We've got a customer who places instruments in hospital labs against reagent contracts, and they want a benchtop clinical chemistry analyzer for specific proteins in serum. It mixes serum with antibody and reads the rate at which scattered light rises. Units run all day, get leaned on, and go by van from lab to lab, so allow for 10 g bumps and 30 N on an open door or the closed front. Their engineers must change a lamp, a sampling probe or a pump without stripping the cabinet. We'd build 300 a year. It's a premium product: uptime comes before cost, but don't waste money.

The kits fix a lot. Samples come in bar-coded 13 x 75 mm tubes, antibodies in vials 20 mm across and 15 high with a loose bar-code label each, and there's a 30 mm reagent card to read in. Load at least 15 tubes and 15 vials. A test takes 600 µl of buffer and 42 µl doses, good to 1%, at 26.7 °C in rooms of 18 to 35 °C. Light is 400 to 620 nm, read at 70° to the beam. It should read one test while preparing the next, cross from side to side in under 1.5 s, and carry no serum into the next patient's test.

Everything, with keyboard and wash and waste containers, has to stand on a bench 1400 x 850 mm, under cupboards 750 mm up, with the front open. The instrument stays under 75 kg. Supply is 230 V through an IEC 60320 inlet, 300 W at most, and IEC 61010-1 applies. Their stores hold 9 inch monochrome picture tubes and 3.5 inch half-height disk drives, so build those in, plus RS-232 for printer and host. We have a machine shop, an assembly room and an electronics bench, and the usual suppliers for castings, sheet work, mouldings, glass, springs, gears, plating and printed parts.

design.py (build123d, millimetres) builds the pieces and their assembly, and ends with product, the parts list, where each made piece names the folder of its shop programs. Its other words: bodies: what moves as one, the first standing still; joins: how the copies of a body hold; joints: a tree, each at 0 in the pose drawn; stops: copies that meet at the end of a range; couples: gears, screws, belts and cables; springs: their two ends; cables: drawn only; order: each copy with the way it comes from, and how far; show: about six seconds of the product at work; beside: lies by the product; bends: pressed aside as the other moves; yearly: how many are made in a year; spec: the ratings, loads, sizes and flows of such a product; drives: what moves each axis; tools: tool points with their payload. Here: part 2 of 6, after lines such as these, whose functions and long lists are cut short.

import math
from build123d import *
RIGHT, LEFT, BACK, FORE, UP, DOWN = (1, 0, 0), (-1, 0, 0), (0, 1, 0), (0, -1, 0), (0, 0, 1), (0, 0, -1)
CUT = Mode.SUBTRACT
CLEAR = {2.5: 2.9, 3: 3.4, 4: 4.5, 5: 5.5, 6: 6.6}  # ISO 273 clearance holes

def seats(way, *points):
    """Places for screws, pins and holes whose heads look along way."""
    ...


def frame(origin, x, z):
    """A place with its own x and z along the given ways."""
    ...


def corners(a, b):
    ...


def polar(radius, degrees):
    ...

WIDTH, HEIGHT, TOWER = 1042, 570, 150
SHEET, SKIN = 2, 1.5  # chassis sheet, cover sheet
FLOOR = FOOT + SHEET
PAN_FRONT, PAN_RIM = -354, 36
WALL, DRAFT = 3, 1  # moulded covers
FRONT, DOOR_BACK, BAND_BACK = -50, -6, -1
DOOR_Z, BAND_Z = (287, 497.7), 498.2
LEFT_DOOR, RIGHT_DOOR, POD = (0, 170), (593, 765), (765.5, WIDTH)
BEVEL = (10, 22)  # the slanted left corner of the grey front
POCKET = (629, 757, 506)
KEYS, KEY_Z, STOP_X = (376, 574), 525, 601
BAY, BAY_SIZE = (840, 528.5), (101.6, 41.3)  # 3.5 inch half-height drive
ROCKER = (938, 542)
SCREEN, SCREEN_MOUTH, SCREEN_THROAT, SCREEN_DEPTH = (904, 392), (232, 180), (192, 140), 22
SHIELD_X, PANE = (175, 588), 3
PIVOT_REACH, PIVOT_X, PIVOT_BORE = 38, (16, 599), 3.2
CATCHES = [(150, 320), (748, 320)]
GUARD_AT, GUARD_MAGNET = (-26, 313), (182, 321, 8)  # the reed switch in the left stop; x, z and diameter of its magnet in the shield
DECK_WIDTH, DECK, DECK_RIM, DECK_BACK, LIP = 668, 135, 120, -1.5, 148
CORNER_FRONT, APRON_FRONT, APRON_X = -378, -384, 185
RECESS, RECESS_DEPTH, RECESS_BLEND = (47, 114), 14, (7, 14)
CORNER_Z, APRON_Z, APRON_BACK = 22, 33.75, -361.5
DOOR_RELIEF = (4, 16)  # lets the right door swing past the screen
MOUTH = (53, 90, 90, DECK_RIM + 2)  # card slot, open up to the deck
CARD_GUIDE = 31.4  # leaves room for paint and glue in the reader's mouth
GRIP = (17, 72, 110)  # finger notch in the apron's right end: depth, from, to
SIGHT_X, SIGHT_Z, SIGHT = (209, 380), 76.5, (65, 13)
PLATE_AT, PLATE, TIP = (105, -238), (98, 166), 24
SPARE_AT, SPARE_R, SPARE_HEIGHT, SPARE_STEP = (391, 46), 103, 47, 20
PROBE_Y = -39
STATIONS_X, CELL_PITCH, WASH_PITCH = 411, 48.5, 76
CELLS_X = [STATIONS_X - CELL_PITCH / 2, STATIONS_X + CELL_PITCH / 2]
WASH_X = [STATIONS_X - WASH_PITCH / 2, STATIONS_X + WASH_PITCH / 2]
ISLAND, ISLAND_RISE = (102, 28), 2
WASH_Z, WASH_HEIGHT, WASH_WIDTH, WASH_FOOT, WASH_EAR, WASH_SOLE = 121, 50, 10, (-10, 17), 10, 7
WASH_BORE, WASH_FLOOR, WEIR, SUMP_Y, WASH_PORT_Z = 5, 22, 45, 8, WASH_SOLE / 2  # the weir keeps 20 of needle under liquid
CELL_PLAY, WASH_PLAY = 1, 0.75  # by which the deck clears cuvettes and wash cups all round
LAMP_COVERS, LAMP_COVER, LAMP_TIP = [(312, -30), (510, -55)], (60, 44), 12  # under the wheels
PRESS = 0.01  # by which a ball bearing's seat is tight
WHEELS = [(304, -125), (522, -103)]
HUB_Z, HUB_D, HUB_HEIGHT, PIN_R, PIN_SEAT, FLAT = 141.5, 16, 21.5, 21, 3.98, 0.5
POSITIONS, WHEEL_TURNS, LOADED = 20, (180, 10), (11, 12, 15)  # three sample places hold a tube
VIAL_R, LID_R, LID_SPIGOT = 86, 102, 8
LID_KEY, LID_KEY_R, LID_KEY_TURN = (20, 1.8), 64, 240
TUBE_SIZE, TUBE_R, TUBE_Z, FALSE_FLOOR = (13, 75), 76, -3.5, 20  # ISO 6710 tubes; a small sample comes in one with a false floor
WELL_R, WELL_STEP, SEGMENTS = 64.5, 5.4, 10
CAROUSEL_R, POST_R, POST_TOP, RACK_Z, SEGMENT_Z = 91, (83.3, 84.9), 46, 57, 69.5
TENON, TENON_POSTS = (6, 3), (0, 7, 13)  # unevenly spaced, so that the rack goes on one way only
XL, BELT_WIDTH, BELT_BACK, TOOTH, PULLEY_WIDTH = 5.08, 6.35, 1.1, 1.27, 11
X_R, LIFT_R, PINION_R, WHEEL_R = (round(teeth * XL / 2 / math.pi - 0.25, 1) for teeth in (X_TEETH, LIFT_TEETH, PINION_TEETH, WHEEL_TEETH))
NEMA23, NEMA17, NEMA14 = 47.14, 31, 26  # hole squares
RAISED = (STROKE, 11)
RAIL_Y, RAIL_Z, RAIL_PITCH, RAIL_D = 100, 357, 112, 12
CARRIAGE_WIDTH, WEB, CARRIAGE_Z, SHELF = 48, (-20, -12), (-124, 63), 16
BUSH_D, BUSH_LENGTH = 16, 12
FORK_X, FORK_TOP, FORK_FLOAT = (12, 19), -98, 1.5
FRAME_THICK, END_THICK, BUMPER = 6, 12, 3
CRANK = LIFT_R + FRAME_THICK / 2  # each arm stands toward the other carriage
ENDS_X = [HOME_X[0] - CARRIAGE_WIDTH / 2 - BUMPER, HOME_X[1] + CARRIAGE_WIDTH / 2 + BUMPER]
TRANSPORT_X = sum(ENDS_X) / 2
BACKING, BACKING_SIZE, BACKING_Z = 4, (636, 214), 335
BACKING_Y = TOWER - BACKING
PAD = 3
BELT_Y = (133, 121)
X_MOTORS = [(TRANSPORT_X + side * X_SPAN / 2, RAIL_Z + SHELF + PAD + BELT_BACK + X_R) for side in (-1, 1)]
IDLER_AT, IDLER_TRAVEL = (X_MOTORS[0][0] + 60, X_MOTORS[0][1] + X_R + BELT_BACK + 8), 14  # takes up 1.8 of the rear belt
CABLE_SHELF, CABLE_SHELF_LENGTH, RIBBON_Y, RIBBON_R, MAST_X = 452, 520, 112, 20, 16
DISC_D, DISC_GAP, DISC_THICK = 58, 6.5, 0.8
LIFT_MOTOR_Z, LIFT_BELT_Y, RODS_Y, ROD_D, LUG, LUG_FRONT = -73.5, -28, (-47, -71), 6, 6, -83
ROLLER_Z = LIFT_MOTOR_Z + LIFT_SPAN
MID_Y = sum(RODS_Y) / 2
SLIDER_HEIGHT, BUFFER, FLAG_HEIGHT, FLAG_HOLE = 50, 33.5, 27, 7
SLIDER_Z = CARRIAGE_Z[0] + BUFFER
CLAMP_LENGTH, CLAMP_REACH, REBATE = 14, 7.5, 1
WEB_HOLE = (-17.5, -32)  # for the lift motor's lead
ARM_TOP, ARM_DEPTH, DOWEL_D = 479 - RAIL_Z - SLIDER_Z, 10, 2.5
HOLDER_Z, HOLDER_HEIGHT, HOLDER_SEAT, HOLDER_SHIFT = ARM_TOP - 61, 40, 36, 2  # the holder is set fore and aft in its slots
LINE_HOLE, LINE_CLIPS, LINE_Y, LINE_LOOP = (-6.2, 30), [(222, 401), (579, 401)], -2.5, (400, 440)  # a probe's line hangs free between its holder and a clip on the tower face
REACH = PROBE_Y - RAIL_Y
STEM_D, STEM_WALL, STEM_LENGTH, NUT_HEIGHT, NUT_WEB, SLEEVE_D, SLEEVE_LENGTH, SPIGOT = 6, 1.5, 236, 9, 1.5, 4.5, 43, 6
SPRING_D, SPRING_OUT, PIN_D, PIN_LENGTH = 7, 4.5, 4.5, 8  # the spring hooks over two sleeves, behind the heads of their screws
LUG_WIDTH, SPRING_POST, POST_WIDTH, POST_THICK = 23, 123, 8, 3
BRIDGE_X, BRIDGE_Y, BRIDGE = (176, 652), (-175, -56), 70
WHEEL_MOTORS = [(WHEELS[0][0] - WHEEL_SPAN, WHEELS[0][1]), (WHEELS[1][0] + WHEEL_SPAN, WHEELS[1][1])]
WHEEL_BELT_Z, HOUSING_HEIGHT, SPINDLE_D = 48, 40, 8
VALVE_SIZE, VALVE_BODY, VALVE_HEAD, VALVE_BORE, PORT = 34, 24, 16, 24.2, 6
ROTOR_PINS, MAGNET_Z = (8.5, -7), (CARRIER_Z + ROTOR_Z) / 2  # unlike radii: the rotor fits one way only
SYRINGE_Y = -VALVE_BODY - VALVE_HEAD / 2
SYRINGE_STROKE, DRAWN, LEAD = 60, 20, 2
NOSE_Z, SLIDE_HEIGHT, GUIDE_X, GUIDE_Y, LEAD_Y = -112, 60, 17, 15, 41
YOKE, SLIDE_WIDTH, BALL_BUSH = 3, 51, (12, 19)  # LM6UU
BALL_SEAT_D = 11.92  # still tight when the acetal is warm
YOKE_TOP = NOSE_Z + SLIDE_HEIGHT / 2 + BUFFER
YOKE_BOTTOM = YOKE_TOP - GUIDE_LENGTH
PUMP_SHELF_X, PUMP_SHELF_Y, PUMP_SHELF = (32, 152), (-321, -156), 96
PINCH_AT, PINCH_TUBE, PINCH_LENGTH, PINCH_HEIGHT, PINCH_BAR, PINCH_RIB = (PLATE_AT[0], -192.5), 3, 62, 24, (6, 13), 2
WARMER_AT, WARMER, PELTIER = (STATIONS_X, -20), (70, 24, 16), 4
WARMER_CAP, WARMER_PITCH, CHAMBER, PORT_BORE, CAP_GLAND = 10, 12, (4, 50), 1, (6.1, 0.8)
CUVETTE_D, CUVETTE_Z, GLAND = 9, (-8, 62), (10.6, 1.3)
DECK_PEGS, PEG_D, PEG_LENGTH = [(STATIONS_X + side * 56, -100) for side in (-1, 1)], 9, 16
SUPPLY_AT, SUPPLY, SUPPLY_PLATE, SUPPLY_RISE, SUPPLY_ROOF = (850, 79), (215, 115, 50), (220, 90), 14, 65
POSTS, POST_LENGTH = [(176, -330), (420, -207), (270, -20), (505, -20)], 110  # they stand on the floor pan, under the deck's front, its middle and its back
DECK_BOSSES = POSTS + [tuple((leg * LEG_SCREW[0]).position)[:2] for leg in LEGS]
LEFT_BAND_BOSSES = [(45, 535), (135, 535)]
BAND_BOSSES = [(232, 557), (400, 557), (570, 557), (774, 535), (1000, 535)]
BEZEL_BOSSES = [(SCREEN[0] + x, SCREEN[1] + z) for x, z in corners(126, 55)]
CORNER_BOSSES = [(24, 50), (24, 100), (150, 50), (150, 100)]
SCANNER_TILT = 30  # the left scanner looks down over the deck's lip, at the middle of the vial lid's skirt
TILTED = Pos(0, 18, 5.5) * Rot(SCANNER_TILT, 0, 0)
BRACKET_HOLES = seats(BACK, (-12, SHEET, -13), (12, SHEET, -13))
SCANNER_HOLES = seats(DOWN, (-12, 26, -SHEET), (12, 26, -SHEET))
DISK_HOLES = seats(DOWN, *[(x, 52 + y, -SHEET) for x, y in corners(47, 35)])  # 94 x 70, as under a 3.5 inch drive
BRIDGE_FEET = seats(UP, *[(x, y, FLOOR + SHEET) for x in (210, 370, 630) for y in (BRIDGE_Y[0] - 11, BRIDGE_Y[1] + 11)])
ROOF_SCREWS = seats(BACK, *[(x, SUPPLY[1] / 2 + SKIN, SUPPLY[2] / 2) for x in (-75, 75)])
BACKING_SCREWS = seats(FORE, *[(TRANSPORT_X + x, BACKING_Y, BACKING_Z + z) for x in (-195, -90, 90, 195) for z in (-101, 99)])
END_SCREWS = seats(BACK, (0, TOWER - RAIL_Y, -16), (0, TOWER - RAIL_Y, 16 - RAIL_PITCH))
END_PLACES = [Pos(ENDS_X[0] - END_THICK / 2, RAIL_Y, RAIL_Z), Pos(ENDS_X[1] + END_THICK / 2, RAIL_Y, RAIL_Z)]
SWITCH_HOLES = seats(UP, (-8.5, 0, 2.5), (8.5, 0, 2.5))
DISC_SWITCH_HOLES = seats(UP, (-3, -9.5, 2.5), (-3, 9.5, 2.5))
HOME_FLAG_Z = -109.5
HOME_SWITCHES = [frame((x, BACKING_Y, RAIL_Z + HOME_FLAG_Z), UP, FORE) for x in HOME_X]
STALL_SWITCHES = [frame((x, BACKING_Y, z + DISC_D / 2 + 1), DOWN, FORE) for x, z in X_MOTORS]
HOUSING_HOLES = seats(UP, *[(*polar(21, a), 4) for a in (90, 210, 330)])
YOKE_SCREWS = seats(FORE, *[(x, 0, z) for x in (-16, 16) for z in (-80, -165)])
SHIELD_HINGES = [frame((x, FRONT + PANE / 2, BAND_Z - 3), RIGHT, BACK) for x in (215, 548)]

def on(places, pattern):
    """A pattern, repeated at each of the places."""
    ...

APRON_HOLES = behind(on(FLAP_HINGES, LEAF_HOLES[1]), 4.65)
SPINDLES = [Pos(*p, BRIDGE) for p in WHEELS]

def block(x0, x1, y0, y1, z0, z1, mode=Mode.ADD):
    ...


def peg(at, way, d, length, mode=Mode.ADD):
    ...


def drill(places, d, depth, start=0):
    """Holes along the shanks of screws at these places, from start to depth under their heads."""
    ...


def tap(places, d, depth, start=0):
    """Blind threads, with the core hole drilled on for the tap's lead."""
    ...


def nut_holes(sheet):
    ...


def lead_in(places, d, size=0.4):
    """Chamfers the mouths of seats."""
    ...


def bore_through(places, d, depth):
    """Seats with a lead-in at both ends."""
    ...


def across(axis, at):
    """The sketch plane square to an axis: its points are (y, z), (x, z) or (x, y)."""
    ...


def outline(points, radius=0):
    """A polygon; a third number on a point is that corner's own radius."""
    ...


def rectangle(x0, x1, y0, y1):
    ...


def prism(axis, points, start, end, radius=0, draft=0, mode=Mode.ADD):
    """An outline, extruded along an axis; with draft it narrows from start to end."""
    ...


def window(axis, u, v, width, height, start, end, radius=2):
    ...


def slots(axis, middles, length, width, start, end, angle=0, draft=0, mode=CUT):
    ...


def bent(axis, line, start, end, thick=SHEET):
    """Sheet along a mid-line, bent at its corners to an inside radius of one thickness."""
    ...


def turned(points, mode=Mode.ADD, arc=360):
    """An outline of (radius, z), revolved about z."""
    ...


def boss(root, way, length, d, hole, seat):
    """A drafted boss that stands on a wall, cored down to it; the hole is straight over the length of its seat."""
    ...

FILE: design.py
def make_supply_roof():
    """Keeps drips off the mains; air passes under it."""
    back, half = SUPPLY[1] / 2 + SKIN / 2, SUPPLY[0] / 2 + 8
    with BuildPart() as roof:
        bent("x", [(back, 15), (back, SUPPLY_ROOF), (-back, SUPPLY_ROOF)], -half, half, SKIN)
        drill(ROOF_SCREWS, CLEAR[4], SKIN)
    return roof.part


def make_scanner_bracket():
    with BuildPart() as bracket:
        bent("x", [(SHEET / 2, -19), (SHEET / 2, -SHEET / 2), (40, -SHEET / 2)], -20, 20)
        drill(BRACKET_HOLES + SCANNER_HOLES, CLEAR[3], SHEET)
    return bracket.part


def make_tilted_bracket():
    _, y, z = (TILTED * Pos(0, 40, -SHEET / 2)).position
    with BuildPart() as bracket:
        bent("x", [(SHEET / 2, -19), (SHEET / 2, z - (y - SHEET / 2) * math.tan(math.radians(SCANNER_TILT))), (y, z)], -20, 20)
        drill(BRACKET_HOLES + on([TILTED], SCANNER_HOLES), CLEAR[3], SHEET)
    return bracket.part


def make_drive_shelf():
    with BuildPart() as shelf:
        bent("x", [(SHEET / 2, -24), (SHEET / 2, -SHEET / 2), (92, -SHEET / 2)], -52, 52)
        nut_holes("Drive shelf")
        drill(DISK_HOLES, CLEAR[3], SHEET)
    return shelf.part


# ---- Moulded covers. Each has a body(inset): 0 gives its outside, WALL the room in it.


def front_body(points, back, front, inset, edge=2.5):
    """A drafted tub that opens to the back, with its front edges rounded."""
    with BuildPart() as body:
        prism("y", points, back, front + inset, draft=DRAFT)
        fillet(body.edges().filter_by(lambda e: e.center().Y < back - 1), 1 if inset else edge)
    return body.part


def bevel(inset):
    x, y = BEVEL
    shift = inset * math.hypot(x, y) / y
    prism("z", [(shift - x, FRONT + 2 * y), (shift + 2 * x, FRONT - y), (-50, FRONT - y)], 0, HEIGHT + 1, mode=CUT)


def door_body(side, inset):
    x0, x1 = (LEFT_DOOR, RIGHT_DOOR)[side]
    with BuildPart() as body:
        add(front_body(rectangle(x0 + inset, x1 - inset, DOOR_Z[0] + inset, DOOR_Z[1] - inset), DOOR_BACK, FRONT, inset))
        if side == 0:
            bevel(inset)
    return body.part


def door_moulding(side):
    with BuildPart() as part:
        add(door_body(side, 0))
        add(door_body(side, WALL), mode=CUT)
        if side == 1:
            block(RIGHT_DOOR[1] - DOOR_RELIEF[0], POD[0], DOOR_BACK - DOOR_RELIEF[1], DOOR_BACK, *DOOR_Z, CUT)
        boss((CATCHES[side][0], FRONT + WALL, CATCHES[side][1]), BACK, -FRONT - WALL - 0.5, 9, 6.1, 3.5)  # holds the catch magnet
    return part.part


def door_holes(side):
    return [Location(Plane((PIVOT_X[side], -PIVOT_REACH, z), z_dir=way)) for z, way in zip(DOOR_Z, (DOWN, UP))]


def door(side):
    with BuildPart() as part:
        add(door_moulding(side))
        drill(door_holes(side), PIVOT_BORE, 5)
    return part.part


def make_left_door():
    return door(0)


def make_right_door():
    return door(1)


def cover_bosses(middles, front=FRONT, back=0):
    for x, z in middles:
        boss((x, front + WALL, z), BACK, back - front - WALL, 9, 5, 6.5)


def left_band_body(inset):
    with BuildPart() as body:
        add(front_body(rectangle(inset, LEFT_DOOR[1] - inset, BAND_Z - 5 * bool(inset), HEIGHT - inset), BAND_BACK, FRONT, inset, 2))
        bevel(inset)
    return body.part


def make_left_band():
    with BuildPart() as band:
        add(left_band_body(0))
        add(left_band_body(WALL), mode=CUT)
        cover_bosses(LEFT_BAND_BOSSES)
    return band.part


def band_body(inset):
    x0, x1, low, top = LEFT_DOOR[1] + 0.5 - 5 * bool(inset), WIDTH - inset, BAND_Z - 5 * bool(inset), HEIGHT - inset
    a, b, floor = POCKET[0] - inset, POCKET[1] + inset, POCKET[2] - inset
    return front_body([(x0, low), (x1, low), (x1, top), (b, top), (b, floor), (a, floor), (a, top), (x0, top)], BAND_BACK, FRONT, inset, 2)


def make_band():
    with BuildPart() as band:
        add(band_body(0))
        add(band_body(WALL), mode=CUT)
        cover_bosses(BAND_BOSSES)
        slots("y", [(sum(KEYS) / 2, KEY_Z)], KEYS[1] - KEYS[0] + 1, 17, FRONT, FRONT + 0.8)
        slots("y", [(KEYS[1] - 12, KEY_Z)], 10, 3, FRONT, FRONT + WALL, 90)  # way for the key strip's tail
        drill(seats(FORE, (STOP_X, FRONT, KEY_Z)), 16, WALL)
        window("y", *BAY, BAY_SIZE[0] + 1, BAY_SIZE[1] + 1, FRONT, FRONT + WALL, 1)
        window("y", *ROCKER, 19, 12.7, FRONT, FRONT + WALL, 0)
    return band.part


def bezel_body(inset):
    slope = (SCREEN_MOUTH[0] - SCREEN_THROAT[0]) / 2 / SCREEN_DEPTH
    grow = inset * math.hypot(1, slope)
    with BuildPart() as body:
        add(front_body(rectangle(POD[0] + inset, POD[1] - inset, DOOR_Z[0] + inset, DOOR_Z[1] - inset), BAND_BACK, FRONT, inset))
        for depth in (-1, SCREEN_DEPTH + inset):
            with BuildSketch(across("y", FRONT + depth)), Locations(SCREEN):
                RectangleRounded(*(size + 2 * (grow - slope * depth) for size in SCREEN_MOUTH), 5 + inset)
        loft(ruled=True, mode=CUT)
    return body.part


def make_screen_bezel():
    with BuildPart() as bezel:
        add(bezel_body(0))
        add(bezel_body(WALL), mode=CUT)
        window("y", *SCREEN, SCREEN_THROAT[0] - 2, SCREEN_THROAT[1] - 2, FRONT, 0, 5)
        cover_bosses(BEZEL_BOSSES)
    return bezel.part


def make_shield():
    with BuildPart() as shield:
        prism("y", rectangle(*SHIELD_X, DOOR_Z[0], BAND_Z - 2.5), FRONT, FRONT + PANE, 1.5)
        for hinge in SHIELD_HINGES:
            window("y", hinge.position.X, BAND_Z, 32, 13, FRONT, FRONT + PANE, 1)
        peg((GUARD_MAGNET[0], FRONT, GUARD_MAGNET[1]), BACK, GUARD_MAGNET[2] + 0.1, PANE, CUT)
    return shield.part


def deck_body(inset):
    i, (a, b), back = inset, RECESS, CORNER_FRONT + RECESS_DEPTH
    plan = [(i, DECK_BACK - i), (i, CORNER_FRONT + i), (a - i, CORNER_FRONT + i), (a + 4 - i, back + i, RECESS_BLEND[0] + i), (b - 6 + i, back + i, RECESS_BLEND[1] + i), (b + i, CORNER_FRONT + i),
            (APRON_X + i, CORNER_FRONT + i), (APRON_X + i, APRON_FRONT + i), (DECK_WIDTH - i, APRON_FRONT + i), (DECK_WIDTH - i, DECK_BACK - i)]
    with BuildPart() as body:
        prism("z", plan, DECK_RIM, DECK - i, draft=DRAFT)
        if not inset:
            fillet(body.edges().group_by(Axis.Z)[-1].filter_by(lambda e: e.center().Y < -10), 3.5)
        (length, width), y = ISLAND, PROBE_Y + 3
        prism("z", rectangle(STATIONS_X - length / 2 + i, STATIONS_X + length / 2 - i, y - width / 2 + i, y + width / 2 - i), DECK - i, DECK + ISLAND_RISE - i, 8 - i, 20)
    return body.part


def hatch(middle, size, tip):
    """A ledge for a loose pane, flush in the deck. Pressed at its front end, the pane tips up."""
    under, (x, y), (width, depth) = DECK - WALL, middle, size
    prism("z", rectangle(x - width / 2 - 3, x + width / 2 + 3, y - depth / 2 - 3, y + depth / 2 + 3), under, under - 2.5, 5, DRAFT)
    window("z", x, y, width + 0.6, depth + 0.6, under, DECK, 2)
    window("z", x, y, width - 8, depth - 8, under - 3, under, 2)
    window("z", x, y - (depth - tip) / 2, width + 0.6, tip + 0.6, under - 3, under, 2)


def deck_peg():
    """Two of them find the cell plate, and line the deck's openings up with the cuvettes."""
    r = PEG_D / 2
    with BuildPart() as pin:
        turned([(r - 1.7, 0), (r + 0.15, 0), (r, 1.5 - PEG_LENGTH), (r - 0.8, -PEG_LENGTH), (r - 1.5, -PEG_LENGTH)])
    return pin.part


def make_deck():
    """A dry cover: no tube or lead ends on it."""
    under, pin = DECK - WALL, deck_peg()
    with BuildPart() as deck:
        add(deck_body(0))
        add(deck_body(WALL), mode=CUT)
        prism("z", rectangle(4, DECK_WIDTH - 4, DECK_BACK - 3.5, DECK_BACK - 0.4), DECK, LIP, draft=DRAFT)
        fillet(deck.edges().filter_by(Axis.X).sort_by_distance((DECK_WIDTH / 2, DECK_BACK - 3.5, DECK))[0], 2)
        for x in (190, 390, 590):  # ribs
            prism("z", rectangle(x - 1, x + 1, APRON_FRONT + 8, -112 if x == 390 else DECK_BACK - 2), under, under - 9, draft=DRAFT)
        for y in (-225, -350):
            prism("z", rectangle(APRON_X + 5, DECK_WIDTH - 2, y - 1, y + 1), under, under - 8, draft=DRAFT)
        hatch(PLATE_AT, PLATE, TIP)
        for middle in LAMP_COVERS:
            hatch(middle, LAMP_COVER, LAMP_TIP)
        for x, y in WHEELS:  # collars keep spills out of the spindles
            with Locations((x, y, DECK)):
                Cone(22, 21, 2.5, align=(Align.CENTER, Align.CENTER, Align.MIN))
            drill([Pos(x, y, DECK + 3)], 38, 6)
        for x in CELLS_X:
            boss((x, PROBE_Y, DECK + ISLAND_RISE), UP, 9, 14.5, CUVETTE_D + 2 * CELL_PLAY + 0.2, 1)
            drill([Pos(x, PROBE_Y, DECK + ISLAND_RISE)], CUVETTE_D + 2 * CELL_PLAY, WALL)
        slots("z", [(x, PROBE_Y + SUMP_Y / 2) for x in WASH_X], WASH_WIDTH + SUMP_Y + 2 * WASH_PLAY, WASH_WIDTH + 2 * WASH_PLAY, under, DECK + ISLAND_RISE, 90)
        for x, y in DECK_BOSSES:
            boss((x, y, under), DOWN, under - FLOOR - POST_LENGTH, 10, 5, 6.5)
        with Locations(*[(*p, under) for p in DECK_PEGS]):
            add(pin)
    return deck.part


def pane(size):
    with BuildPart() as plate:
        with BuildSketch():
            RectangleRounded(*size, 2)
        extrude(amount=PANE)
    return plate.part


def make_pump_window():
    return pane(PLATE)


def make_lamp_cover():
    return pane(LAMP_COVER)


def corner_body(inset):
    i, (a, b), back = inset, RECESS, CORNER_FRONT + RECESS_DEPTH
    with BuildPart() as body:
        add(front_body(rectangle(i, APRON_X - 1 - i, CORNER_Z + i, DECK_RIM - 0.5 - i), PAN_FRONT - 0.5, CORNER_FRONT, inset, 2))
        prism("z", [(a - i, CORNER_FRONT - 1), (a + 4 - i, back + i, RECESS_BLEND[0] + i), (b - 6 + i, back + i, RECESS_BLEND[1] + i), (b + i + 0.5, CORNER_FRONT - 1)], 0, DECK, mode=CUT)
    return body.part


def make_reader_corner():
    with BuildPart() as corner:
        add(corner_body(0))
        add(corner_body(WALL), mode=CUT)
        prism("y", rectangle(*MOUTH), CORNER_FRONT, CORNER_FRONT + RECESS_DEPTH + WALL, 1.5, mode=CUT)
        cover_bosses(CORNER_BOSSES, CORNER_FRONT, PAN_FRONT)
    return corner.part


def make_card_guide():
    """The tongue that a reagent card is pushed in over. Its origin is the middle of the reader's mouth."""
    with BuildPart() as guide:
        prism("x", [(8, -4), (8, 0), (-8, 0), (-21, -3), (-24, -9), (-21, -9), (-19, -5.5), (-8, -4)], -CARD_GUIDE / 2, CARD_GUIDE / 2)
        fillet(guide.edges().filter_by(Axis.X).sort_by_distance((0, -21, -3))[0], 3)
    return guide.part


def apron_body(inset):
    return front_body(rectangle(APRON_X + inset, DECK_WIDTH - inset, APRON_Z + inset, DECK_RIM - 1 - inset), APRON_BACK, APRON_FRONT, inset, 2)


def sight_slots(grow, start=0, draft=DRAFT):
    """The two slots through which the reservoirs are seen; grown, they are the collars behind them."""
    with BuildPart() as shape:
        slots("y", [(x, SIGHT_Z) for x in SIGHT_X], SIGHT[0] + grow, SIGHT[1] + grow, APRON_FRONT + start, APRON_FRONT + 8, 90, draft, Mode.ADD)
    return shape.part


def finger_notch():
    depth, low, high = GRIP
    with BuildPart() as notch:
        prism("x", [(APRON_BACK, low - 1), (APRON_BACK - depth, low, 5), (APRON_BACK - depth, high, 5), (APRON_BACK, high + 1)], DECK_WIDTH - 2 * WALL, DECK_WIDTH + WALL)
    return notch.part


def apron_moulding():
    with BuildPart() as apron:
        add(apron_body(0))
        add(apron_body(WALL), mode=CUT)
        add(sight_slots(4, WALL))
        add(sight_slots(0, draft=3), mode=CUT)
        add(finger_notch(), mode=CUT)
    return apron.part


def make_apron():
    with BuildPart() as apron:
        add(apron_moulding())
        drill(APRON_HOLES, CLEAR[3], 4)
    return apron.part


# ---- Wheels. Their origin is on the spindle, at the face that rests on the hub.


def hub_sleeve():
    turned([(HUB_D / 2 + 0.1, 0), (HUB_D / 2 + 2.4, 0), (HUB_D / 2 + 2.1, HUB_HEIGHT), (HUB_D / 2 + 0.35, HUB_HEIGHT)])
    drill([Pos(PIN_R, 0, 2)], 4.2, 2)


def lid_key(play, start, end, draft=0):
    """The fin that rises from the tray through the lid, and keeps the probe holes over the vials."""
    length, width = LID_KEY
    with BuildPart() as key:
        slots("z", [polar(LID_KEY_R, LID_KEY_TURN)], length + play, width + play, start, end, LID_KEY_TURN + 90, draft, Mode.ADD)
    return key.part


def make_vial_tray():
    with BuildPart() as tray:
        turned([(HUB_D / 2 + 2, 0), (VIAL_R + 12.45, 0), (VIAL_R + 12.5, 2), (HUB_D / 2 + 2, 2)])
        hub_sleeve()
        add(lid_key(0, 2, HUB_HEIGHT + 3, 0.6))
        with PolarLocations(VIAL_R, POSITIONS), Locations((0, 0, 2)):
            Cone(11.9, 11.7, 7, align=(Align.CENTER, Align.CENTER, Align.MIN))
            Cone(10.2, 10.4, 7, align=(Align.CENTER, Align.CENTER, Align.MIN), mode=CUT)
    return tray.part


def lid_body(inset):
    i, top = inset, HUB_HEIGHT + 2
    with BuildPart() as body:
        turned([(0, -2.5), (LID_R - i, -2.5), (LID_R - 0.5 - i, 16.5 - i, 3.5 - i), (96 - i / 2, 17 - i), (93 - i / 2, 20 - i), (76 - i / 2, 20.5 - i), (70 - i / 2, top - i), (0, top - i)])
    return body.part


def make_vial_lid():
    r, low = HUB_D / 2 + 2.25, HUB_HEIGHT - LID_SPIGOT
    with BuildPart() as lid:
        add(lid_body(0))
        add(lid_body(2), mode=CUT)
        turned([(r, HUB_HEIGHT), (r + 0.15, low + 0.8), (r + 0.65, low), (r + 1.25, low), (r + 1.35, HUB_HEIGHT)])  # centres it on the tray's sleeve
        drill([Pos(*polar(VIAL_R, 360 * k / POSITIONS), 25) for k in range(POSITIONS)], 6, 10)
        drill([Pos(0, 0, 25)], HUB_D + 0.6, 5)
        add(lid_key(0.1, HUB_HEIGHT, HUB_HEIGHT + 2), mode=CUT)
    return lid.part


def carousel_underside():
    """The room under the carousel and inside its skirt, to the middle of the walls."""
    with BuildPart() as room:
        turned([(0, -2.5), (CAROUSEL_R - 1, -2.5), (CAROUSEL_R - 1.3, 14), (85.2, 19.6), (83.9, 19.6), (83.7, 1), (HUB_D / 2 + 1, 1), (HUB_D / 2 + 1, 0), (0, 0)])
    return room.part


def tube_seats():
    """Hollow cones that centre the tubes' round feet; they are open below, so that the carousel can be rinsed."""
    with BuildPart() as seat:
        turned([(0, -2.5), (3.7, -2.5), (6.5, 0.3), (6.55, 2), (0, 2)])
    return [place * seat.part for place in PolarLocations(TUBE_R, POSITIONS)]


def tenons(play):
    width, depth = TENON
    with BuildPart() as tenon:
        prism("x", [(-width / 2 - play, POST_TOP), (0.2 - width / 2 - play, POST_TOP - depth - play), (width / 2 - 0.2 + play, POST_TOP - depth - play), (width / 2 + play, POST_TOP)],
              POST_R[0] + 0.1 - 10 * play, POST_R[1] - 0.1 + 10 * play)
    return [Rot(0, 0, 360 * (k + 0.5) / POSITIONS) * tenon.part for k in TENON_POSTS]


def make_sample_carousel():
    r, (inner, outer) = CAROUSEL_R, POST_R
    with BuildPart() as carousel:
        turned([(HUB_D / 2 + 2, 0), (outer - 0.2, 0), (outer + 0.2, 18.1), (r - 2.3, 13.7), (r - 2, -2.5), (r, -2.5), (r - 0.3, 14.5), (outer + 0.3, 21), (outer, POST_TOP), (inner, POST_TOP),
                (inner - 0.6, 2), (HUB_D / 2 + 2, 2)])
        hub_sleeve()
        with PolarLocations(TUBE_R, POSITIONS):
            Cone(5.9, 8.4, 2.5, align=(Align.CENTER, Align.CENTER, Align.MAX))
        add(tube_seats() + tenons(0.05), mode=CUT)
        with PolarLocations(0, POSITIONS):
            add(extrude(across("x", 81) * outline([(-4.5, 22), (4.5, 22), (5, POST_TOP), (-5, POST_TOP)]), 6, mode=Mode.PRIVATE), mode=CUT)  # bar-code windows
    return carousel.part


def well_arc(width, start, end, draft=0):
    """The curved rib that holds a segment's six dilution wells."""
    with BuildSketch(Plane.XY.offset(start)) as rib:
        SlotArc(Edge.make_circle(WELL_R, start_angle=-2.5 * WELL_STEP, end_angle=2.5 * WELL_STEP), width)
    return extrude(rib.sketch, end - start, taper=draft, mode=Mode.PRIVATE)


def make_sample_rack():
    under, half = RACK_Z - 2, 180 / POSITIONS
    with BuildPart() as rack:
        turned([(0, RACK_Z), (45.6, RACK_Z), (46, SEGMENT_Z + 0.5), (48, SEGMENT_Z + 0.5), (48.4, RACK_Z), (86.57, RACK_Z), (86.6, under), (POST_R[1] + 0.2, under),
                (POST_R[1], POST_TOP), (POST_R[0], POST_TOP), (POST_R[0] - 0.2, under), (0, under)])
        add(tenons(0))
        drill([Pos(*polar(TUBE_R, 2 * half * k), RACK_Z) for k in range(POSITIONS)], TUBE_SIZE[0] + 0.5, 2)
        with PolarLocations(0, SEGMENTS, half):
            add(well_arc(7, under, RACK_Z), mode=CUT)
    return rack.part


def make_dilution_segment():
    under, sweep = SEGMENT_Z - 1.5, 360 / SEGMENTS - 0.4
    with BuildPart() as segment:
        section = outline([(49, RACK_Z), (50.2, RACK_Z), (50.4, under), (85.2, under), (85.4, RACK_Z), (87, RACK_Z), (86.8, SEGMENT_Z), (49.2, SEGMENT_Z)])
        revolve(Rot(0, 0, -sweep / 2) * (Plane.XZ * section), Axis.Z, sweep)
        add(well_arc(6.8, under, SEGMENT_Z - 20, 0.6))
        with PolarLocations(WELL_R, 6, -2.5 * WELL_STEP, 5 * WELL_STEP, endpoint=True), Locations((0, 0, SEGMENT_Z)):
            Cone(2.1, 2.35, 19, align=(Align.CENTER, Align.CENTER, Align.MAX), mode=CUT)
        drill([Pos(*polar(TUBE_R, side * 180 / POSITIONS), SEGMENT_Z) for side in (-1, 1)], TUBE_SIZE[0] + 1, 1.5)
    return segment.part


def cover_body(inset):
    i, top, r = inset, SPARE_HEIGHT, SPARE_R - inset
    with BuildPart() as body:
        turned([(0, 0), (r, 0), (r - 0.3, SPARE_STEP - i / 2), (r - 1, SPARE_STEP + 0.7 - i / 2), (r - 1.4, top - 3 - i, 7 - i), (21.5 - i, top + 3.5 - i), (21 - i, top + 10 - i, 3 - i), (0, top + 10 - i)])
    return body.part


def make_wheel_cover():
    with BuildPart() as cover:
        add(cover_body(0))
        add(cover_body(2), mode=CUT)
    return cover.part


# ---- Transport


def motor_holes(square, way, at):
    """The four flange screws of a stepper, with their heads at a point on its axis."""
    return on(seats(way, at), [Pos(*p) for p in corners(square / 2, square / 2)])


X_MOTOR_SCREWS = [p for x, z in X_MOTORS for p in motor_holes(NEMA23, FORE, (x, BACKING_Y, z))]

WHEEL_MOTOR_SCREWS = [p for x, y in WHEEL_MOTORS for p in motor_holes(NEMA23, DOWN, (x, y, BRIDGE - SHEET))]
LIFT_MOTOR_SCREWS = motor_holes(NEMA17, FORE, (0, WEB[0], LIFT_MOTOR_Z))
LEAD_MOTOR_SCREWS = motor_holes(NEMA17, UP, (0, LEAD_Y, YOKE_BOTTOM))
PINCH_MOTOR_SCREWS = motor_holes(NEMA14, UP, (*PINCH_AT, PUMP_SHELF))
CLAMP_HOLES = seats(UP, (-4, -CLAMP_REACH, 5), (4, -CLAMP_REACH, 5))
X_CLAMPS = [Pos(0, y - RAIL_Y, SHELF + PAD) * Rot(0, 0, turn) for y, turn in zip(BELT_Y, (180, 0))]
LIFT_CLAMP = frame((LIFT_R, LIFT_BELT_Y, SLIDER_HEIGHT - CLAMP_LENGTH / 2), DOWN, RIGHT)
LUGS = [Pos(0, 0, CARRIAGE_Z[0] - LUG), Pos(0, 0, CARRIAGE_Z[1])]
LUG_SCREWS = [seats(way, *[(x, sum(WEB) / 2, z) for x in (-7, 7)]) for way, z in ((DOWN, CARRIAGE_Z[0] - LUG), (UP, CARRIAGE_Z[1] + LUG))]
FRAME_SCREWS = seats(RIGHT, *[(FRAME_THICK / 2, MID_Y, z) for z in (10, SLIDER_HEIGHT - 14)])
FRAME_DOWELS = seats(RIGHT, *[(FRAME_THICK / 2, MID_Y, z) for z in (4, 29)])
HOLDER_SCREWS = seats(LEFT, *[(-6, 18, z) for z in (7, HOLDER_HEIGHT - 9)])
FORK_SCREWS = seats(RIGHT, *[(FORK_X[1], y, FORK_TOP - 4) for y in (-8, 8)])
MAST_SCREWS = seats(BACK, *[(MAST_X, WEB[1] + SHEET, z) for z in (40, 55)])
MAST_TOP = CABLE_SHELF + 2 * RIBBON_R - RAIL_Z
CABLE_SHELF_SCREWS = seats(FORE, *[(TRANSPORT_X + x, BACKING_Y - SKIN, 436) for x in (-240, -45, 35, 240)])
STEM_SCREW, SPRING_HOLES = seats(LEFT, (-9, 0, HOLDER_HEIGHT / 2)), seats(FORE, (0, LUG_FRONT, LUG + SPRING_POST), (0, LUG_FRONT, 6))  # in post and slider
POST_SCREWS = seats(UP, *[(x, LUG_FRONT + 14.5, LUG + POST_THICK) for x in (-6.5, 6.5)])
DISC_HUB_SCREW, HUB_SCREW = seats(RIGHT, (8, 0, -3.2)), seats(RIGHT, (HUB_D / 2, 0, 9))
SPIGOT_FLAT = 5
FLAG_SCREW = Pos(FLAG_HOLE, 0, 1)
HOME_FLAG = frame((0, 12, HOME_FLAG_Z), UP, BACK)
LIFT_FLAG = Pos(0, MID_Y, SLIDER_HEIGHT)
LIFT_SWITCH = frame((0, MID_Y, CARRIAGE_Z[1]), RIGHT, DOWN)


def make_transport_plate():
    with BuildPart() as plate:
        prism("y", rectangle(TRANSPORT_X - BACKING_SIZE[0] / 2, TRANSPORT_X + BACKING_SIZE[0] / 2, BACKING_Z - BACKING_SIZE[1] / 2, BACKING_Z + BACKING_SIZE[1] / 2), BACKING_Y, TOWER, 4)
        slots("y", X_MOTORS, 41.5, 38.5, BACKING_Y, TOWER)  # the motors slide to tension the shorter belt of the two, which runs in front
        slots("y", [(p.position.X, p.position.Z) for p in X_MOTOR_SCREWS], 7.5, CLEAR[4], BACKING_Y, TOWER)
        drill(BACKING_SCREWS + on(END_PLACES, END_SCREWS), CLEAR[4], BACKING)
        slots("y", [(IDLER_AT[0], IDLER_AT[1] - IDLER_TRAVEL / 2)], IDLER_TRAVEL + CLEAR[5], CLEAR[5], BACKING_Y, TOWER, 90)
        drill(on(HOME_SWITCHES, SWITCH_HOLES) + on(STALL_SWITCHES, DISC_SWITCH_HOLES) + CABLE_SHELF_SCREWS, 3, 10)
    return plate.part


def make_cable_shelf():
    """Each carriage's flat cable rolls on it, clear of rails and belts."""
    y, z, half = BACKING_Y - SKIN / 2, CABLE_SHELF - SKIN / 2, CABLE_SHELF_LENGTH / 2
    with BuildPart() as shelf:
        bent("x", [(y, 430), (y, z), (RIBBON_Y - 14, z)], TRANSPORT_X - half, TRANSPORT_X + half, SKIN)
        slots("y", [(p.position.X, 430) for p in BACKING_SCREWS[1::2]], 20, 12, BACKING_Y - SKIN, BACKING_Y, 90)
        drill(CABLE_SHELF_SCREWS, CLEAR[3], SKIN)
    return shelf.part


def make_cable_mast():
    y, z = WEB[1] + SHEET / 2, MAST_TOP - SHEET / 2
    with BuildPart() as mast:
        bent("x", [(y, 34), (y, z), (RIBBON_Y - RAIL_Y + 11, z)], MAST_X - 8, MAST_X + 8)
        drill(MAST_SCREWS, CLEAR[3], SHEET)
    return mast.part


def make_rail():
    with BuildPart() as rail:
        Cylinder(RAIL_D / 2, ENDS_X[1] - ENDS_X[0] + 2 * END_THICK)
        chamfer(rail.edges().filter_by(GeomType.CIRCLE), 0.8)
    return rail.part


def make_end_plate():
    rails, half = (0, -RAIL_PITCH), END_THICK / 2
    with BuildPart() as plate:
        prism("x", [(-14, 13, 4), (BACKING_Y - RAIL_Y, 5), (BACKING_Y - RAIL_Y, -RAIL_PITCH - 5), (-14, -RAIL_PITCH - 13, 4)], -half, half)
        window("x", 12, -RAIL_PITCH / 2, 30, 60, -half, half, 6)
        bore_through(seats(RIGHT, *[(half, 0, z) for z in rails]), RAIL_D + 0.02, END_THICK)
        drill(seats(FORE, *[(0, -14, z) for z in rails]), 4, 14)
        tap(END_SCREWS, 4, 14)
    return plate.part


def roller_slot():
    """The lift roller slides in it to tension its belt."""
    with BuildSketch(across("y", WEB[0]), mode=Mode.PRIVATE) as slot, Locations((0, ROLLER_Z)):
        SlotOverall(9.5, CLEAR[5], rotation=90)
    return slot.sketch


def make_carriage():
    half, (low, high) = CARRIAGE_WIDTH / 2, CARRIAGE_Z
    with BuildPart() as carriage:
        prism("x", [(WEB[0], low), (12, low), (12, FORK_TOP), (WEB[1], FORK_TOP), (WEB[1], -12), (12, -12), (12, SHELF - 8), (45, SHELF - 8), (45, SHELF),
                    (WEB[1], SHELF), (WEB[1], high), (WEB[0], high)], -half, half)
        block(FORK_X[0], half, WEB[1], 12, low, FORK_TOP, CUT)
        bore_through(seats(RIGHT, (half, 0, 0)), BUSH_D, CARRIAGE_WIDTH)
        drill(seats(RIGHT, (half, 0, -RAIL_PITCH)), RAIL_D + 2 * FORK_FLOAT, CARRIAGE_WIDTH)
        tap(FORK_SCREWS, 3, 13)
        drill(MAST_SCREWS, 3, 10)
        drill(seats(FORE, (0, WEB[0], LIFT_MOTOR_Z)), 22.2, 8)
        drill(LIFT_MOTOR_SCREWS, CLEAR[3], 8)
        extrude(roller_slot(), WEB[0] - WEB[1], mode=CUT)
        drill(seats(FORE, (WEB_HOLE[0], WEB[0], WEB_HOLE[1])), 9, 8)
        drill(on(X_CLAMPS, CLAMP_HOLES), 3, 16)
        tap(LUG_SCREWS[0] + LUG_SCREWS[1], 3, LUG + 7)
        tap([HOME_FLAG * FLAG_SCREW], 3, 9)
    return carriage.part


def make_rail_fork():
    """Holds the lower rail fore and aft only, so that the rails' pitch can't bind the carriage."""
    with BuildPart() as fork:
        prism("x", rectangle(WEB[1], -WEB[1], CARRIAGE_Z[0] + 2, FORK_TOP), *FORK_X, 1)
        slots("x", [(0, FORK_FLOAT - RAIL_PITCH - RAIL_D)], 3 * RAIL_D, RAIL_D + 0.06, *FORK_X, 90)
        drill(FORK_SCREWS, CLEAR[3], FORK_X[1] - FORK_X[0])
    return fork.part


def tooth_grooves(place):
    """They take two of a belt's teeth."""
    return [Plane(place) * outline(rectangle(x - 1.3, x + 1.3, -3.6, 6), 1.1) for x in (-XL / 2, XL / 2)]


def make_belt_clamp():
    """The origin is under the belt's middle."""
    with BuildPart() as clamp:
        block(-CLAMP_LENGTH / 2, CLAMP_LENGTH / 2, -CLAMP_REACH - 4, 4, 0, 5)
        block(-CLAMP_LENGTH, CLAMP_LENGTH, -3.6, 4, 0, REBATE, CUT)
        for groove in tooth_grooves(Pos(0, 0, REBATE)):
            extrude(groove, TOOTH, mode=CUT)
        drill(CLAMP_HOLES, CLEAR[3], 5)
    return clamp.part


def make_clamp_pad():
    with BuildPart() as pad:
        prism("z", rectangle(-CLAMP_LENGTH / 2 - 1, CLAMP_LENGTH / 2 + 1, -CLAMP_REACH - 4.5, 4), -PAD, 0, 1)
        drill(CLAMP_HOLES, CLEAR[3], 8)
    return pad.part


def roller(radius, seat, width):
    """A flanged idler for the tips of the belt's teeth, with a shoulder for its ball bearing."""
    half, tread = PULLEY_WIDTH / 2, radius - TOOTH
    with BuildPart() as part:
        turned([(seat / 2 - 1.5, -half), (radius + 2.5, -half), (radius + 2.5, 1.2 - half), (tread, 1.2 - half), (tread, half - 1.2), (radius + 2.5, half - 1.2), (radius + 2.5, half),
                (seat / 2 + 0.5, half), ((seat - PRESS) / 2, half - 0.5), ((seat - PRESS) / 2, -width / 2), (seat / 2 - 1.5, -width / 2)])
    return part.part


def make_return_roller():
    return roller(X_R, 22, 7)


def make_lift_roller():
    return roller(LIFT_R, 16, 5)


def sleeve(outside, inside, length):
    with BuildPart() as part:
        peg((0, 0, 0), UP, outside, length)
        peg((0, 0, 0), UP, inside, length, CUT)
    return part.part


def make_roller_spacer():
    return sleeve(7.5, 5.2, WEB[0] - LIFT_BELT_Y - 2.5)


def make_idler_spacer():
    return sleeve(7.5, 5.2, BACKING_Y - BELT_Y[0] - 2.5)


def spigot_flat():
    """It clocks the disc to the hub's set screw."""
    return across("z", DISC_THICK / 2) * outline(rectangle(SPIGOT_FLAT, SPIGOT_FLAT + 5, -7, 7), 2.2)


def make_disc_hub():
    """The origin is in the disc's middle plane."""
    face = -DISC_THICK / 2
    with BuildPart() as hub:
        turned([(4, face - 5.6), (8, face - 5.6), (8, face), (6, face), (6, -face), (4, -face)])
        extrude(spigot_flat(), -DISC_THICK, mode=CUT)
        drill(DISC_HUB_SCREW, 3, 6)
    return hub.part


def code_disc(count):
    with BuildPart() as disc:
        with BuildSketch():
            Circle(DISC_D / 2)
            Circle(6.03, mode=CUT)
            with Locations((SPIGOT_FLAT + 0.03, 0)):
                Rectangle(2, 8, align=(Align.MIN, Align.CENTER))
            with PolarLocations(DISC_D / 2 - 5, count):
                Rectangle(6, 2, mode=CUT)
        extrude(amount=DISC_THICK / 2, both=True)
    return disc.part


def make_stall_disc():
    return code_disc(20)  # one slot to ten steps


def make_home_disc():
    return code_disc(1)


def make_flag():
    with BuildPart() as flag:
        bent("y", [(0, FLAG_HEIGHT), (0, 0.5), (FLAG_HOLE + 4, 0.5)], -4, 4, 1)
        drill([FLAG_SCREW], CLEAR[3], 1)
    return flag.part


def make_rod_lug():
    with BuildPart() as lug:
        prism("z", rectangle(-LUG_WIDTH / 2, LUG_WIDTH / 2, LUG_FRONT, WEB[1]), 0, LUG, 2)
        bore_through([Pos(0, y, LUG) for y in RODS_Y], ROD_D - 0.02, LUG)
        drill([Pos(p.position.X, p.position.Y, LUG) for p in LUG_SCREWS[1]], CLEAR[3], LUG)
        drill([Pos(p.position.X, MID_Y, LUG) for p in SWITCH_HOLES], 3, LUG)
        drill(POST_SCREWS, 3, LUG + POST_THICK)
    return lug.part


def make_spring_post():
    """Stands on the upper lug, and makes room for a long, soft spring."""
    y, z, top, half = LUG_FRONT + POST_THICK / 2, LUG + POST_THICK / 2, LUG + SPRING_POST + POST_WIDTH / 2, LUG_WIDTH / 2
    with BuildPart() as post:
        bent("x", [(LUG_FRONT + 20, z), (y, z), (y, top)], -half, half, POST_THICK)
        for side in (-1, 1):
            prism("y", [(side * half, z + 16), (side * POST_WIDTH / 2, z + 60), (side * POST_WIDTH / 2, top), (side * half, top)], LUG_FRONT, LUG_FRONT + POST_THICK, mode=CUT)
        drill(POST_SCREWS, CLEAR[3], POST_THICK)
        drill(SPRING_HOLES[:1], 3, POST_THICK)
    return post.part


def make_guide_rod():
    with BuildPart() as rod:
        peg((0, 0, 0), UP, ROD_D, CARRIAGE_Z[1] - CARRIAGE_Z[0] + 2 * LUG)
        chamfer(rod.edges().filter_by(GeomType.CIRCLE), 0.5)
    return rod.part


def make_lift_slider():
    with BuildPart() as slider:
        block(-LIFT_R, LIFT_R, LUG_FRONT, -38, 0, SLIDER_HEIGHT)
        block(-8, LIFT_R, -38, LIFT_BELT_Y + 4, SLIDER_HEIGHT - CLAMP_LENGTH, SLIDER_HEIGHT)  # the belt lies on this nose
        for groove in tooth_grooves(LIFT_CLAMP):
            extrude(groove, -TOOTH, mode=CUT)
        bore_through([Pos(0, y, SLIDER_HEIGHT) for y in RODS_Y], ROD_D + 0.06, SLIDER_HEIGHT)
        drill(on([Pos(CRANK, 0, 0)], FRAME_SCREWS), 4, 40)
        drill(on([Pos(CRANK, 0, 0)], FRAME_DOWELS), DOWEL_D - 0.04, 40)
        tap(on([LIFT_CLAMP], CLAMP_HOLES), 3, 13)
        tap([LIFT_FLAG * FLAG_SCREW], 3, 9)
        drill(SPRING_HOLES[1:], 3, RODS_Y[1] - LUG_FRONT)
    return slider.part


def make_lift_frame():
    """Upright, arm, and the pad that hangs from it in front of the tower face."""
    half, under, pad = FRAME_THICK / 2, ARM_TOP - ARM_DEPTH, HOLDER_Z + HOLDER_HEIGHT - 2
    front, neck, back = (REACH + y for y in (9, 22, 34))
    with BuildPart() as arm:
        prism("x", [(MID_Y - 9, 0, 3), (MID_Y + 9, 0, 3), (MID_Y + 9, ARM_TOP, 5), (neck, ARM_TOP, 5), (neck, pad, 3), (front, pad, 2), (front, HOLDER_Z, 2), (back, HOLDER_Z, 2),
                    (back, under, 3), (MID_Y - 9, under, 6)], -half, half)
        drill(FRAME_SCREWS, CLEAR[4], FRAME_THICK)
        drill(FRAME_DOWELS, DOWEL_D + 0.02, FRAME_THICK)
        drill(on([Pos(0, REACH, HOLDER_Z)], HOLDER_SCREWS), 3, 10)
    return arm.part


def holder_slots():
    """Slots for the holder's screws and their heads, each with its depth."""
    return [(across("x", x) * outline(rectangle(y - HOLDER_SHIFT - d / 2, y + HOLDER_SHIFT + d / 2, z - d / 2, z + d / 2), d / 2 - 0.1), depth)
            for x, d, depth in ((-9, 6.2, 3), (-6, CLEAR[3], 3.3)) for _, y, z in (place.position for place in HOLDER_SCREWS)]


def make_probe_holder():
    """Insulates the probe, so that it can sense liquid. The stem goes in from below up to a shoulder: a new probe needs no new setting."""
    with BuildPart() as holder:
        prism("z", rectangle(-9, 5.5, -4.5, LINE_HOLE[1] + 3.5), 0, HOLDER_HEIGHT, 1.5)
        block(-FRAME_THICK / 2, 6, 6, 40, 0, HOLDER_HEIGHT, CUT)
        drill(seats(DOWN, (0, 0, 0)), STEM_D + 0.05, HOLDER_SEAT)
        lead_in(seats(DOWN, (0, 0, 0)), STEM_D + 0.05)
        drill([Pos(0, 0, HOLDER_HEIGHT)], 4.5, HOLDER_HEIGHT)
        drill([Pos(*LINE_HOLE, HOLDER_HEIGHT)], 2.6, HOLDER_HEIGHT)  # grips the PTFE line and the level lead side by side
        for slot, depth in holder_slots():
            extrude(slot, depth, mode=CUT)
        drill(STEM_SCREW, 4, 4.2)
        drill(STEM_SCREW, CLEAR[3], 9)
    return holder.part


def make_probe_stem():
    return sleeve(STEM_D, STEM_D - 2 * STEM_WALL, STEM_LENGTH)


def make_probe_nut():
    """Carries the level signal from needle to stem, and holds the sleeve. The origin is the stem's lower end."""
    with BuildPart() as nut:
        turned([(3.5, 4), (4, 3.5), (4, 4.5 - NUT_HEIGHT), (3.5, 4 - NUT_HEIGHT), (0, 4 - NUT_HEIGHT), (0, 4)])
        drill([Pos(0, 0, 4)], STEM_D + 0.05, 4)
        drill([Pos(0, 0, 4)], 1.6, NUT_HEIGHT)
        drill([Pos(0, 0, -NUT_WEB)], SLEEVE_D + 0.1, NUT_HEIGHT)
    return nut.part


def make_probe_sleeve():
    with BuildPart() as part:
        turned([(0.8, -SLEEVE_LENGTH), (1.6, -SLEEVE_LENGTH), (SLEEVE_D / 2, 3 - SLEEVE_LENGTH), (SLEEVE_D / 2, -NUT_WEB), (0.8, -NUT_WEB)])
    return part.part


def needle(length):
    """1 x 0.5 tube, swaged into a 1.5 shank; the PTFE line is pushed over its upper end."""
    with BuildPart() as part:
        turned([(0.25, -length), (0.5, -length), (0.5, -SLEEVE_LENGTH), (0.75, -SLEEVE_LENGTH), (0.75, 0), (0.5, 0), (0.5, SPIGOT), (0.25, SPIGOT)])
    return part.part


def spring_length(side):
    """202 to 272 over the stroke, at which the spring pulls 2.7 to 4.5 N on a lift of 2.4 N."""
    return CARRIAGE_Z[1] + LUG + SPRING_POST - SLIDER_Z - SPRING_HOLES[1].position.Z - RAISED[side] - PIN_D


def make_antibody_spring():
    return sleeve(SPRING_D, SPRING_D - 1, spring_length(0))


def make_sample_spring():
    return sleeve(SPRING_D, SPRING_D - 1, spring_length(1))


# ---- Wheel drives


def hat(axis, span, top, start, end):
    """A top-hat shelf that stands on the floor pan."""
    (a, b), low, high = span, FLOOR + SHEET / 2, top - SHEET / 2
    bent(axis, [(a - 19, low), (a + 1, low), (a + 1, high), (b - 1, high), (b - 1, low), (b + 19, low)], start, end)


def make_wheel_bridge():
    with BuildPart() as bridge:
        hat("x", BRIDGE_Y, BRIDGE, *BRIDGE_X)
        drill(SPINDLES, 18, SHEET)
        slots("z", WHEEL_MOTORS, 41.5, 38.5, BRIDGE - SHEET, BRIDGE)
        slots("z", [(p.position.X, p.position.Y) for p in WHEEL_MOTOR_SCREWS], 7.5, CLEAR[4], BRIDGE - SHEET, BRIDGE)
        nut_holes("Wheel bridge")
        drill(BRIDGE_FEET, CLEAR[4], SHEET)
        for x in (290, 411, 560):
            window("y", x, 36, 70, 24, BRIDGE_Y[0] - 1, BRIDGE_Y[1] + 1, 6)
    return bridge.part


def make_spindle_housing():
    top = HOUSING_HEIGHT
    with BuildPart() as housing:
        turned([(9, 0), (26, 0), (26, 4), (15, 4), (15, top - 0.5), (14.5, top), (11.5, top), (11.015, top - 0.5), (11.015, 3), (9, 3)])  # the bearings slide in on their spindle
        drill(HOUSING_HOLES, CLEAR[4], 4)
    return housing.part


def make_bearing_spacer():
    """Lies between the inner rings, so that no press force goes through the balls."""
    return sleeve(11, SPINDLE_D + 0.1, HOUSING_HEIGHT - 18)


def spindle_flats():
    """In one plane, for the set screws of pulley, home disc and hub: they clock the wheel to its index."""
    hub = HUB_Z - BRIDGE + HUB_SCREW[0].position.Z
    return [across("x", SPINDLE_D / 2) * outline(rectangle(-6, 6, low, high), 3.2) for low, high in ((WHEEL_BELT_Z - BRIDGE - 3, -2), (hub - 4, hub + 4))]


def make_spindle():
    """The origin is on the bridge."""
    r, low, seat, hub = SPINDLE_D / 2, WHEEL_BELT_Z - PULLEY_WIDTH / 2 - BRIDGE - 1, HOUSING_HEIGHT - 1, HUB_Z - 3 - BRIDGE
    slip, tight = r - 0.015, r + 0.003  # k5 in the bearings
    with BuildPart() as spindle:
        turned([(0, low), (r - 0.5, low), (slip, low + 0.5), (slip, 1.5), (tight, 2.5), (tight, seat), (5.5, seat), (5.5, hub), (slip, hub), (slip, hub + 19.5), (r - 0.5, hub + 20), (0, hub + 20)])
        for flat in spindle_flats():
            extrude(flat, -FLAT, mode=CUT)
    return spindle.part


def make_wheel_hub():
    with BuildPart() as hub:
        turned([(SPINDLE_D / 2, -3), (25, -3), (25, 0), (HUB_D / 2, 0), (HUB_D / 2, HUB_HEIGHT - 1), (HUB_D / 2 - 1, HUB_HEIGHT), (SPINDLE_D / 2, HUB_HEIGHT)])
        drill([Pos(PIN_R, 0, 0)], PIN_SEAT, 3)
        drill(HUB_SCREW, 4, 6)
    return hub.part


# ---- Syringe drives, valves and pumps

SYRINGE_SWITCH = frame((0, GUIDE_Y, YOKE_TOP), RIGHT, DOWN)
SYRINGE_FLAG = Pos(0, GUIDE_Y, SLIDE_HEIGHT / 2)
NUT_SCREWS = seats(UP, *[(x, LEAD_Y, 10 - SLIDE_HEIGHT / 2) for x in (-8, 8)])
BALL_SEATS = [place for way in (DOWN, UP) for place in seats(way, *[(x, GUIDE_Y, way[2] * SLIDE_HEIGHT / 2) for x in (-GUIDE_X, GUIDE_X)])]
VALVE_MOTOR_SCREWS = seats(FORE, (-8.5, -2.5, 0), (8.5, -2.5, 0))
HALL_SEAT, WEEP = seats(LEFT, (-VALVE_SIZE / 2, -MAGNET_Z, 0)), seats(DOWN, (0, 2.5 - VALVE_BODY, -VALVE_SIZE / 2))
MAGNET_SEAT = seats(LEFT, (0.1 - VALVE_BORE / 2, 0, MAGNET_Z))
PORTS = [*seats(LEFT, *[(-VALVE_SIZE / 2, SYRINGE_Y, z) for z in (PORT, -PORT)]), *seats(RIGHT, *[(VALVE_SIZE / 2, SYRINGE_Y, z) for z in (PORT, -PORT)]), *seats(DOWN, (0, SYRINGE_Y, -VALVE_SIZE / 2))]
WARMER_PORTS = [p for way in (LEFT, RIGHT) for p in seats(way, *[(way[0] * WARMER[0] / 2, side * WARMER_PITCH / 2, WARMER[2] / 2) for side in (-1, 1)])]
WARMER_SPLIT = WARMER[0] / 2 - WARMER_CAP
CHAMBERS = seats(RIGHT, *[(WARMER_SPLIT, side * WARMER_PITCH / 2, (WARMER[2] + PORT_BORE - CHAMBER[0]) / 2 + 0.2) for side in (-1, 1)])  # the ports meet them at the crown, so no air stays
CAP_SCREWS = seats(RIGHT, *[(WARMER[0] / 2, 0, z) for z in (3, WARMER[2] - 3)])
WASH_PORTS = [*seats(BACK, (0, WASH_FOOT[1], WASH_PORT_Z)), *seats(FORE, (0, WASH_FOOT[0], WASH_PORT_Z))]  # to the sump, to the well


def make_syringe_yoke():
    web, top, low = SHEET + YOKE / 2, YOKE_TOP + YOKE / 2, YOKE_BOTTOM - YOKE / 2
    with BuildPart() as yoke:
        bent("x", [(GUIDE_Y + 8, top), (web, top), (web, low), (LEAD_Y + 23, low)], -25, 25, YOKE)
        slots("y", [(0, NOSE_Z - SYRINGE_STROKE / 2)], SYRINGE_STROKE + 50, 10, 0, SHEET + YOKE, 90)
        drill(YOKE_SCREWS + on([SYRINGE_SWITCH], SWITCH_HOLES), 3, 6)
        drill([Pos(x, GUIDE_Y, z) for x in (-GUIDE_X, GUIDE_X) for z in (YOKE_BOTTOM, YOKE_TOP + YOKE)], ROD_D - 0.02, YOKE)
        drill(LEAD_MOTOR_SCREWS, CLEAR[3], YOKE)
        drill([Pos(0, LEAD_Y, YOKE_BOTTOM)], 22.4, YOKE)
    return yoke.part


def make_syringe_slide():
    """The origin is level with its nose, which carries the plunger through the tower face."""
    half = SLIDE_HEIGHT / 2
    with BuildPart() as slide:
        prism("x", [(7, -half), (LEAD_Y + 11, -half), (LEAD_Y + 11, 10 - half), (GUIDE_Y + 8, 10 - half), (GUIDE_Y + 8, half), (7, half)], -SLIDE_WIDTH / 2, SLIDE_WIDTH / 2)
        block(-4, 4, SYRINGE_Y + 5, 7, -6, 6)
        drill(BALL_SEATS[:2], ROD_D + 1, SLIDE_HEIGHT)
        drill(BALL_SEATS, BALL_SEAT_D, BALL_BUSH[1])
        lead_in(BALL_SEATS, BALL_SEAT_D)
        drill([Pos(0, LEAD_Y, 0)], 10.5, half)
        drill(NUT_SCREWS, CLEAR[3], 10)
        tap([SYRINGE_FLAG * FLAG_SCREW], 3, 9)
        tap(seats(FORE, (0, SYRINGE_Y + 5, 0)), 3, 7)
    return slide.part
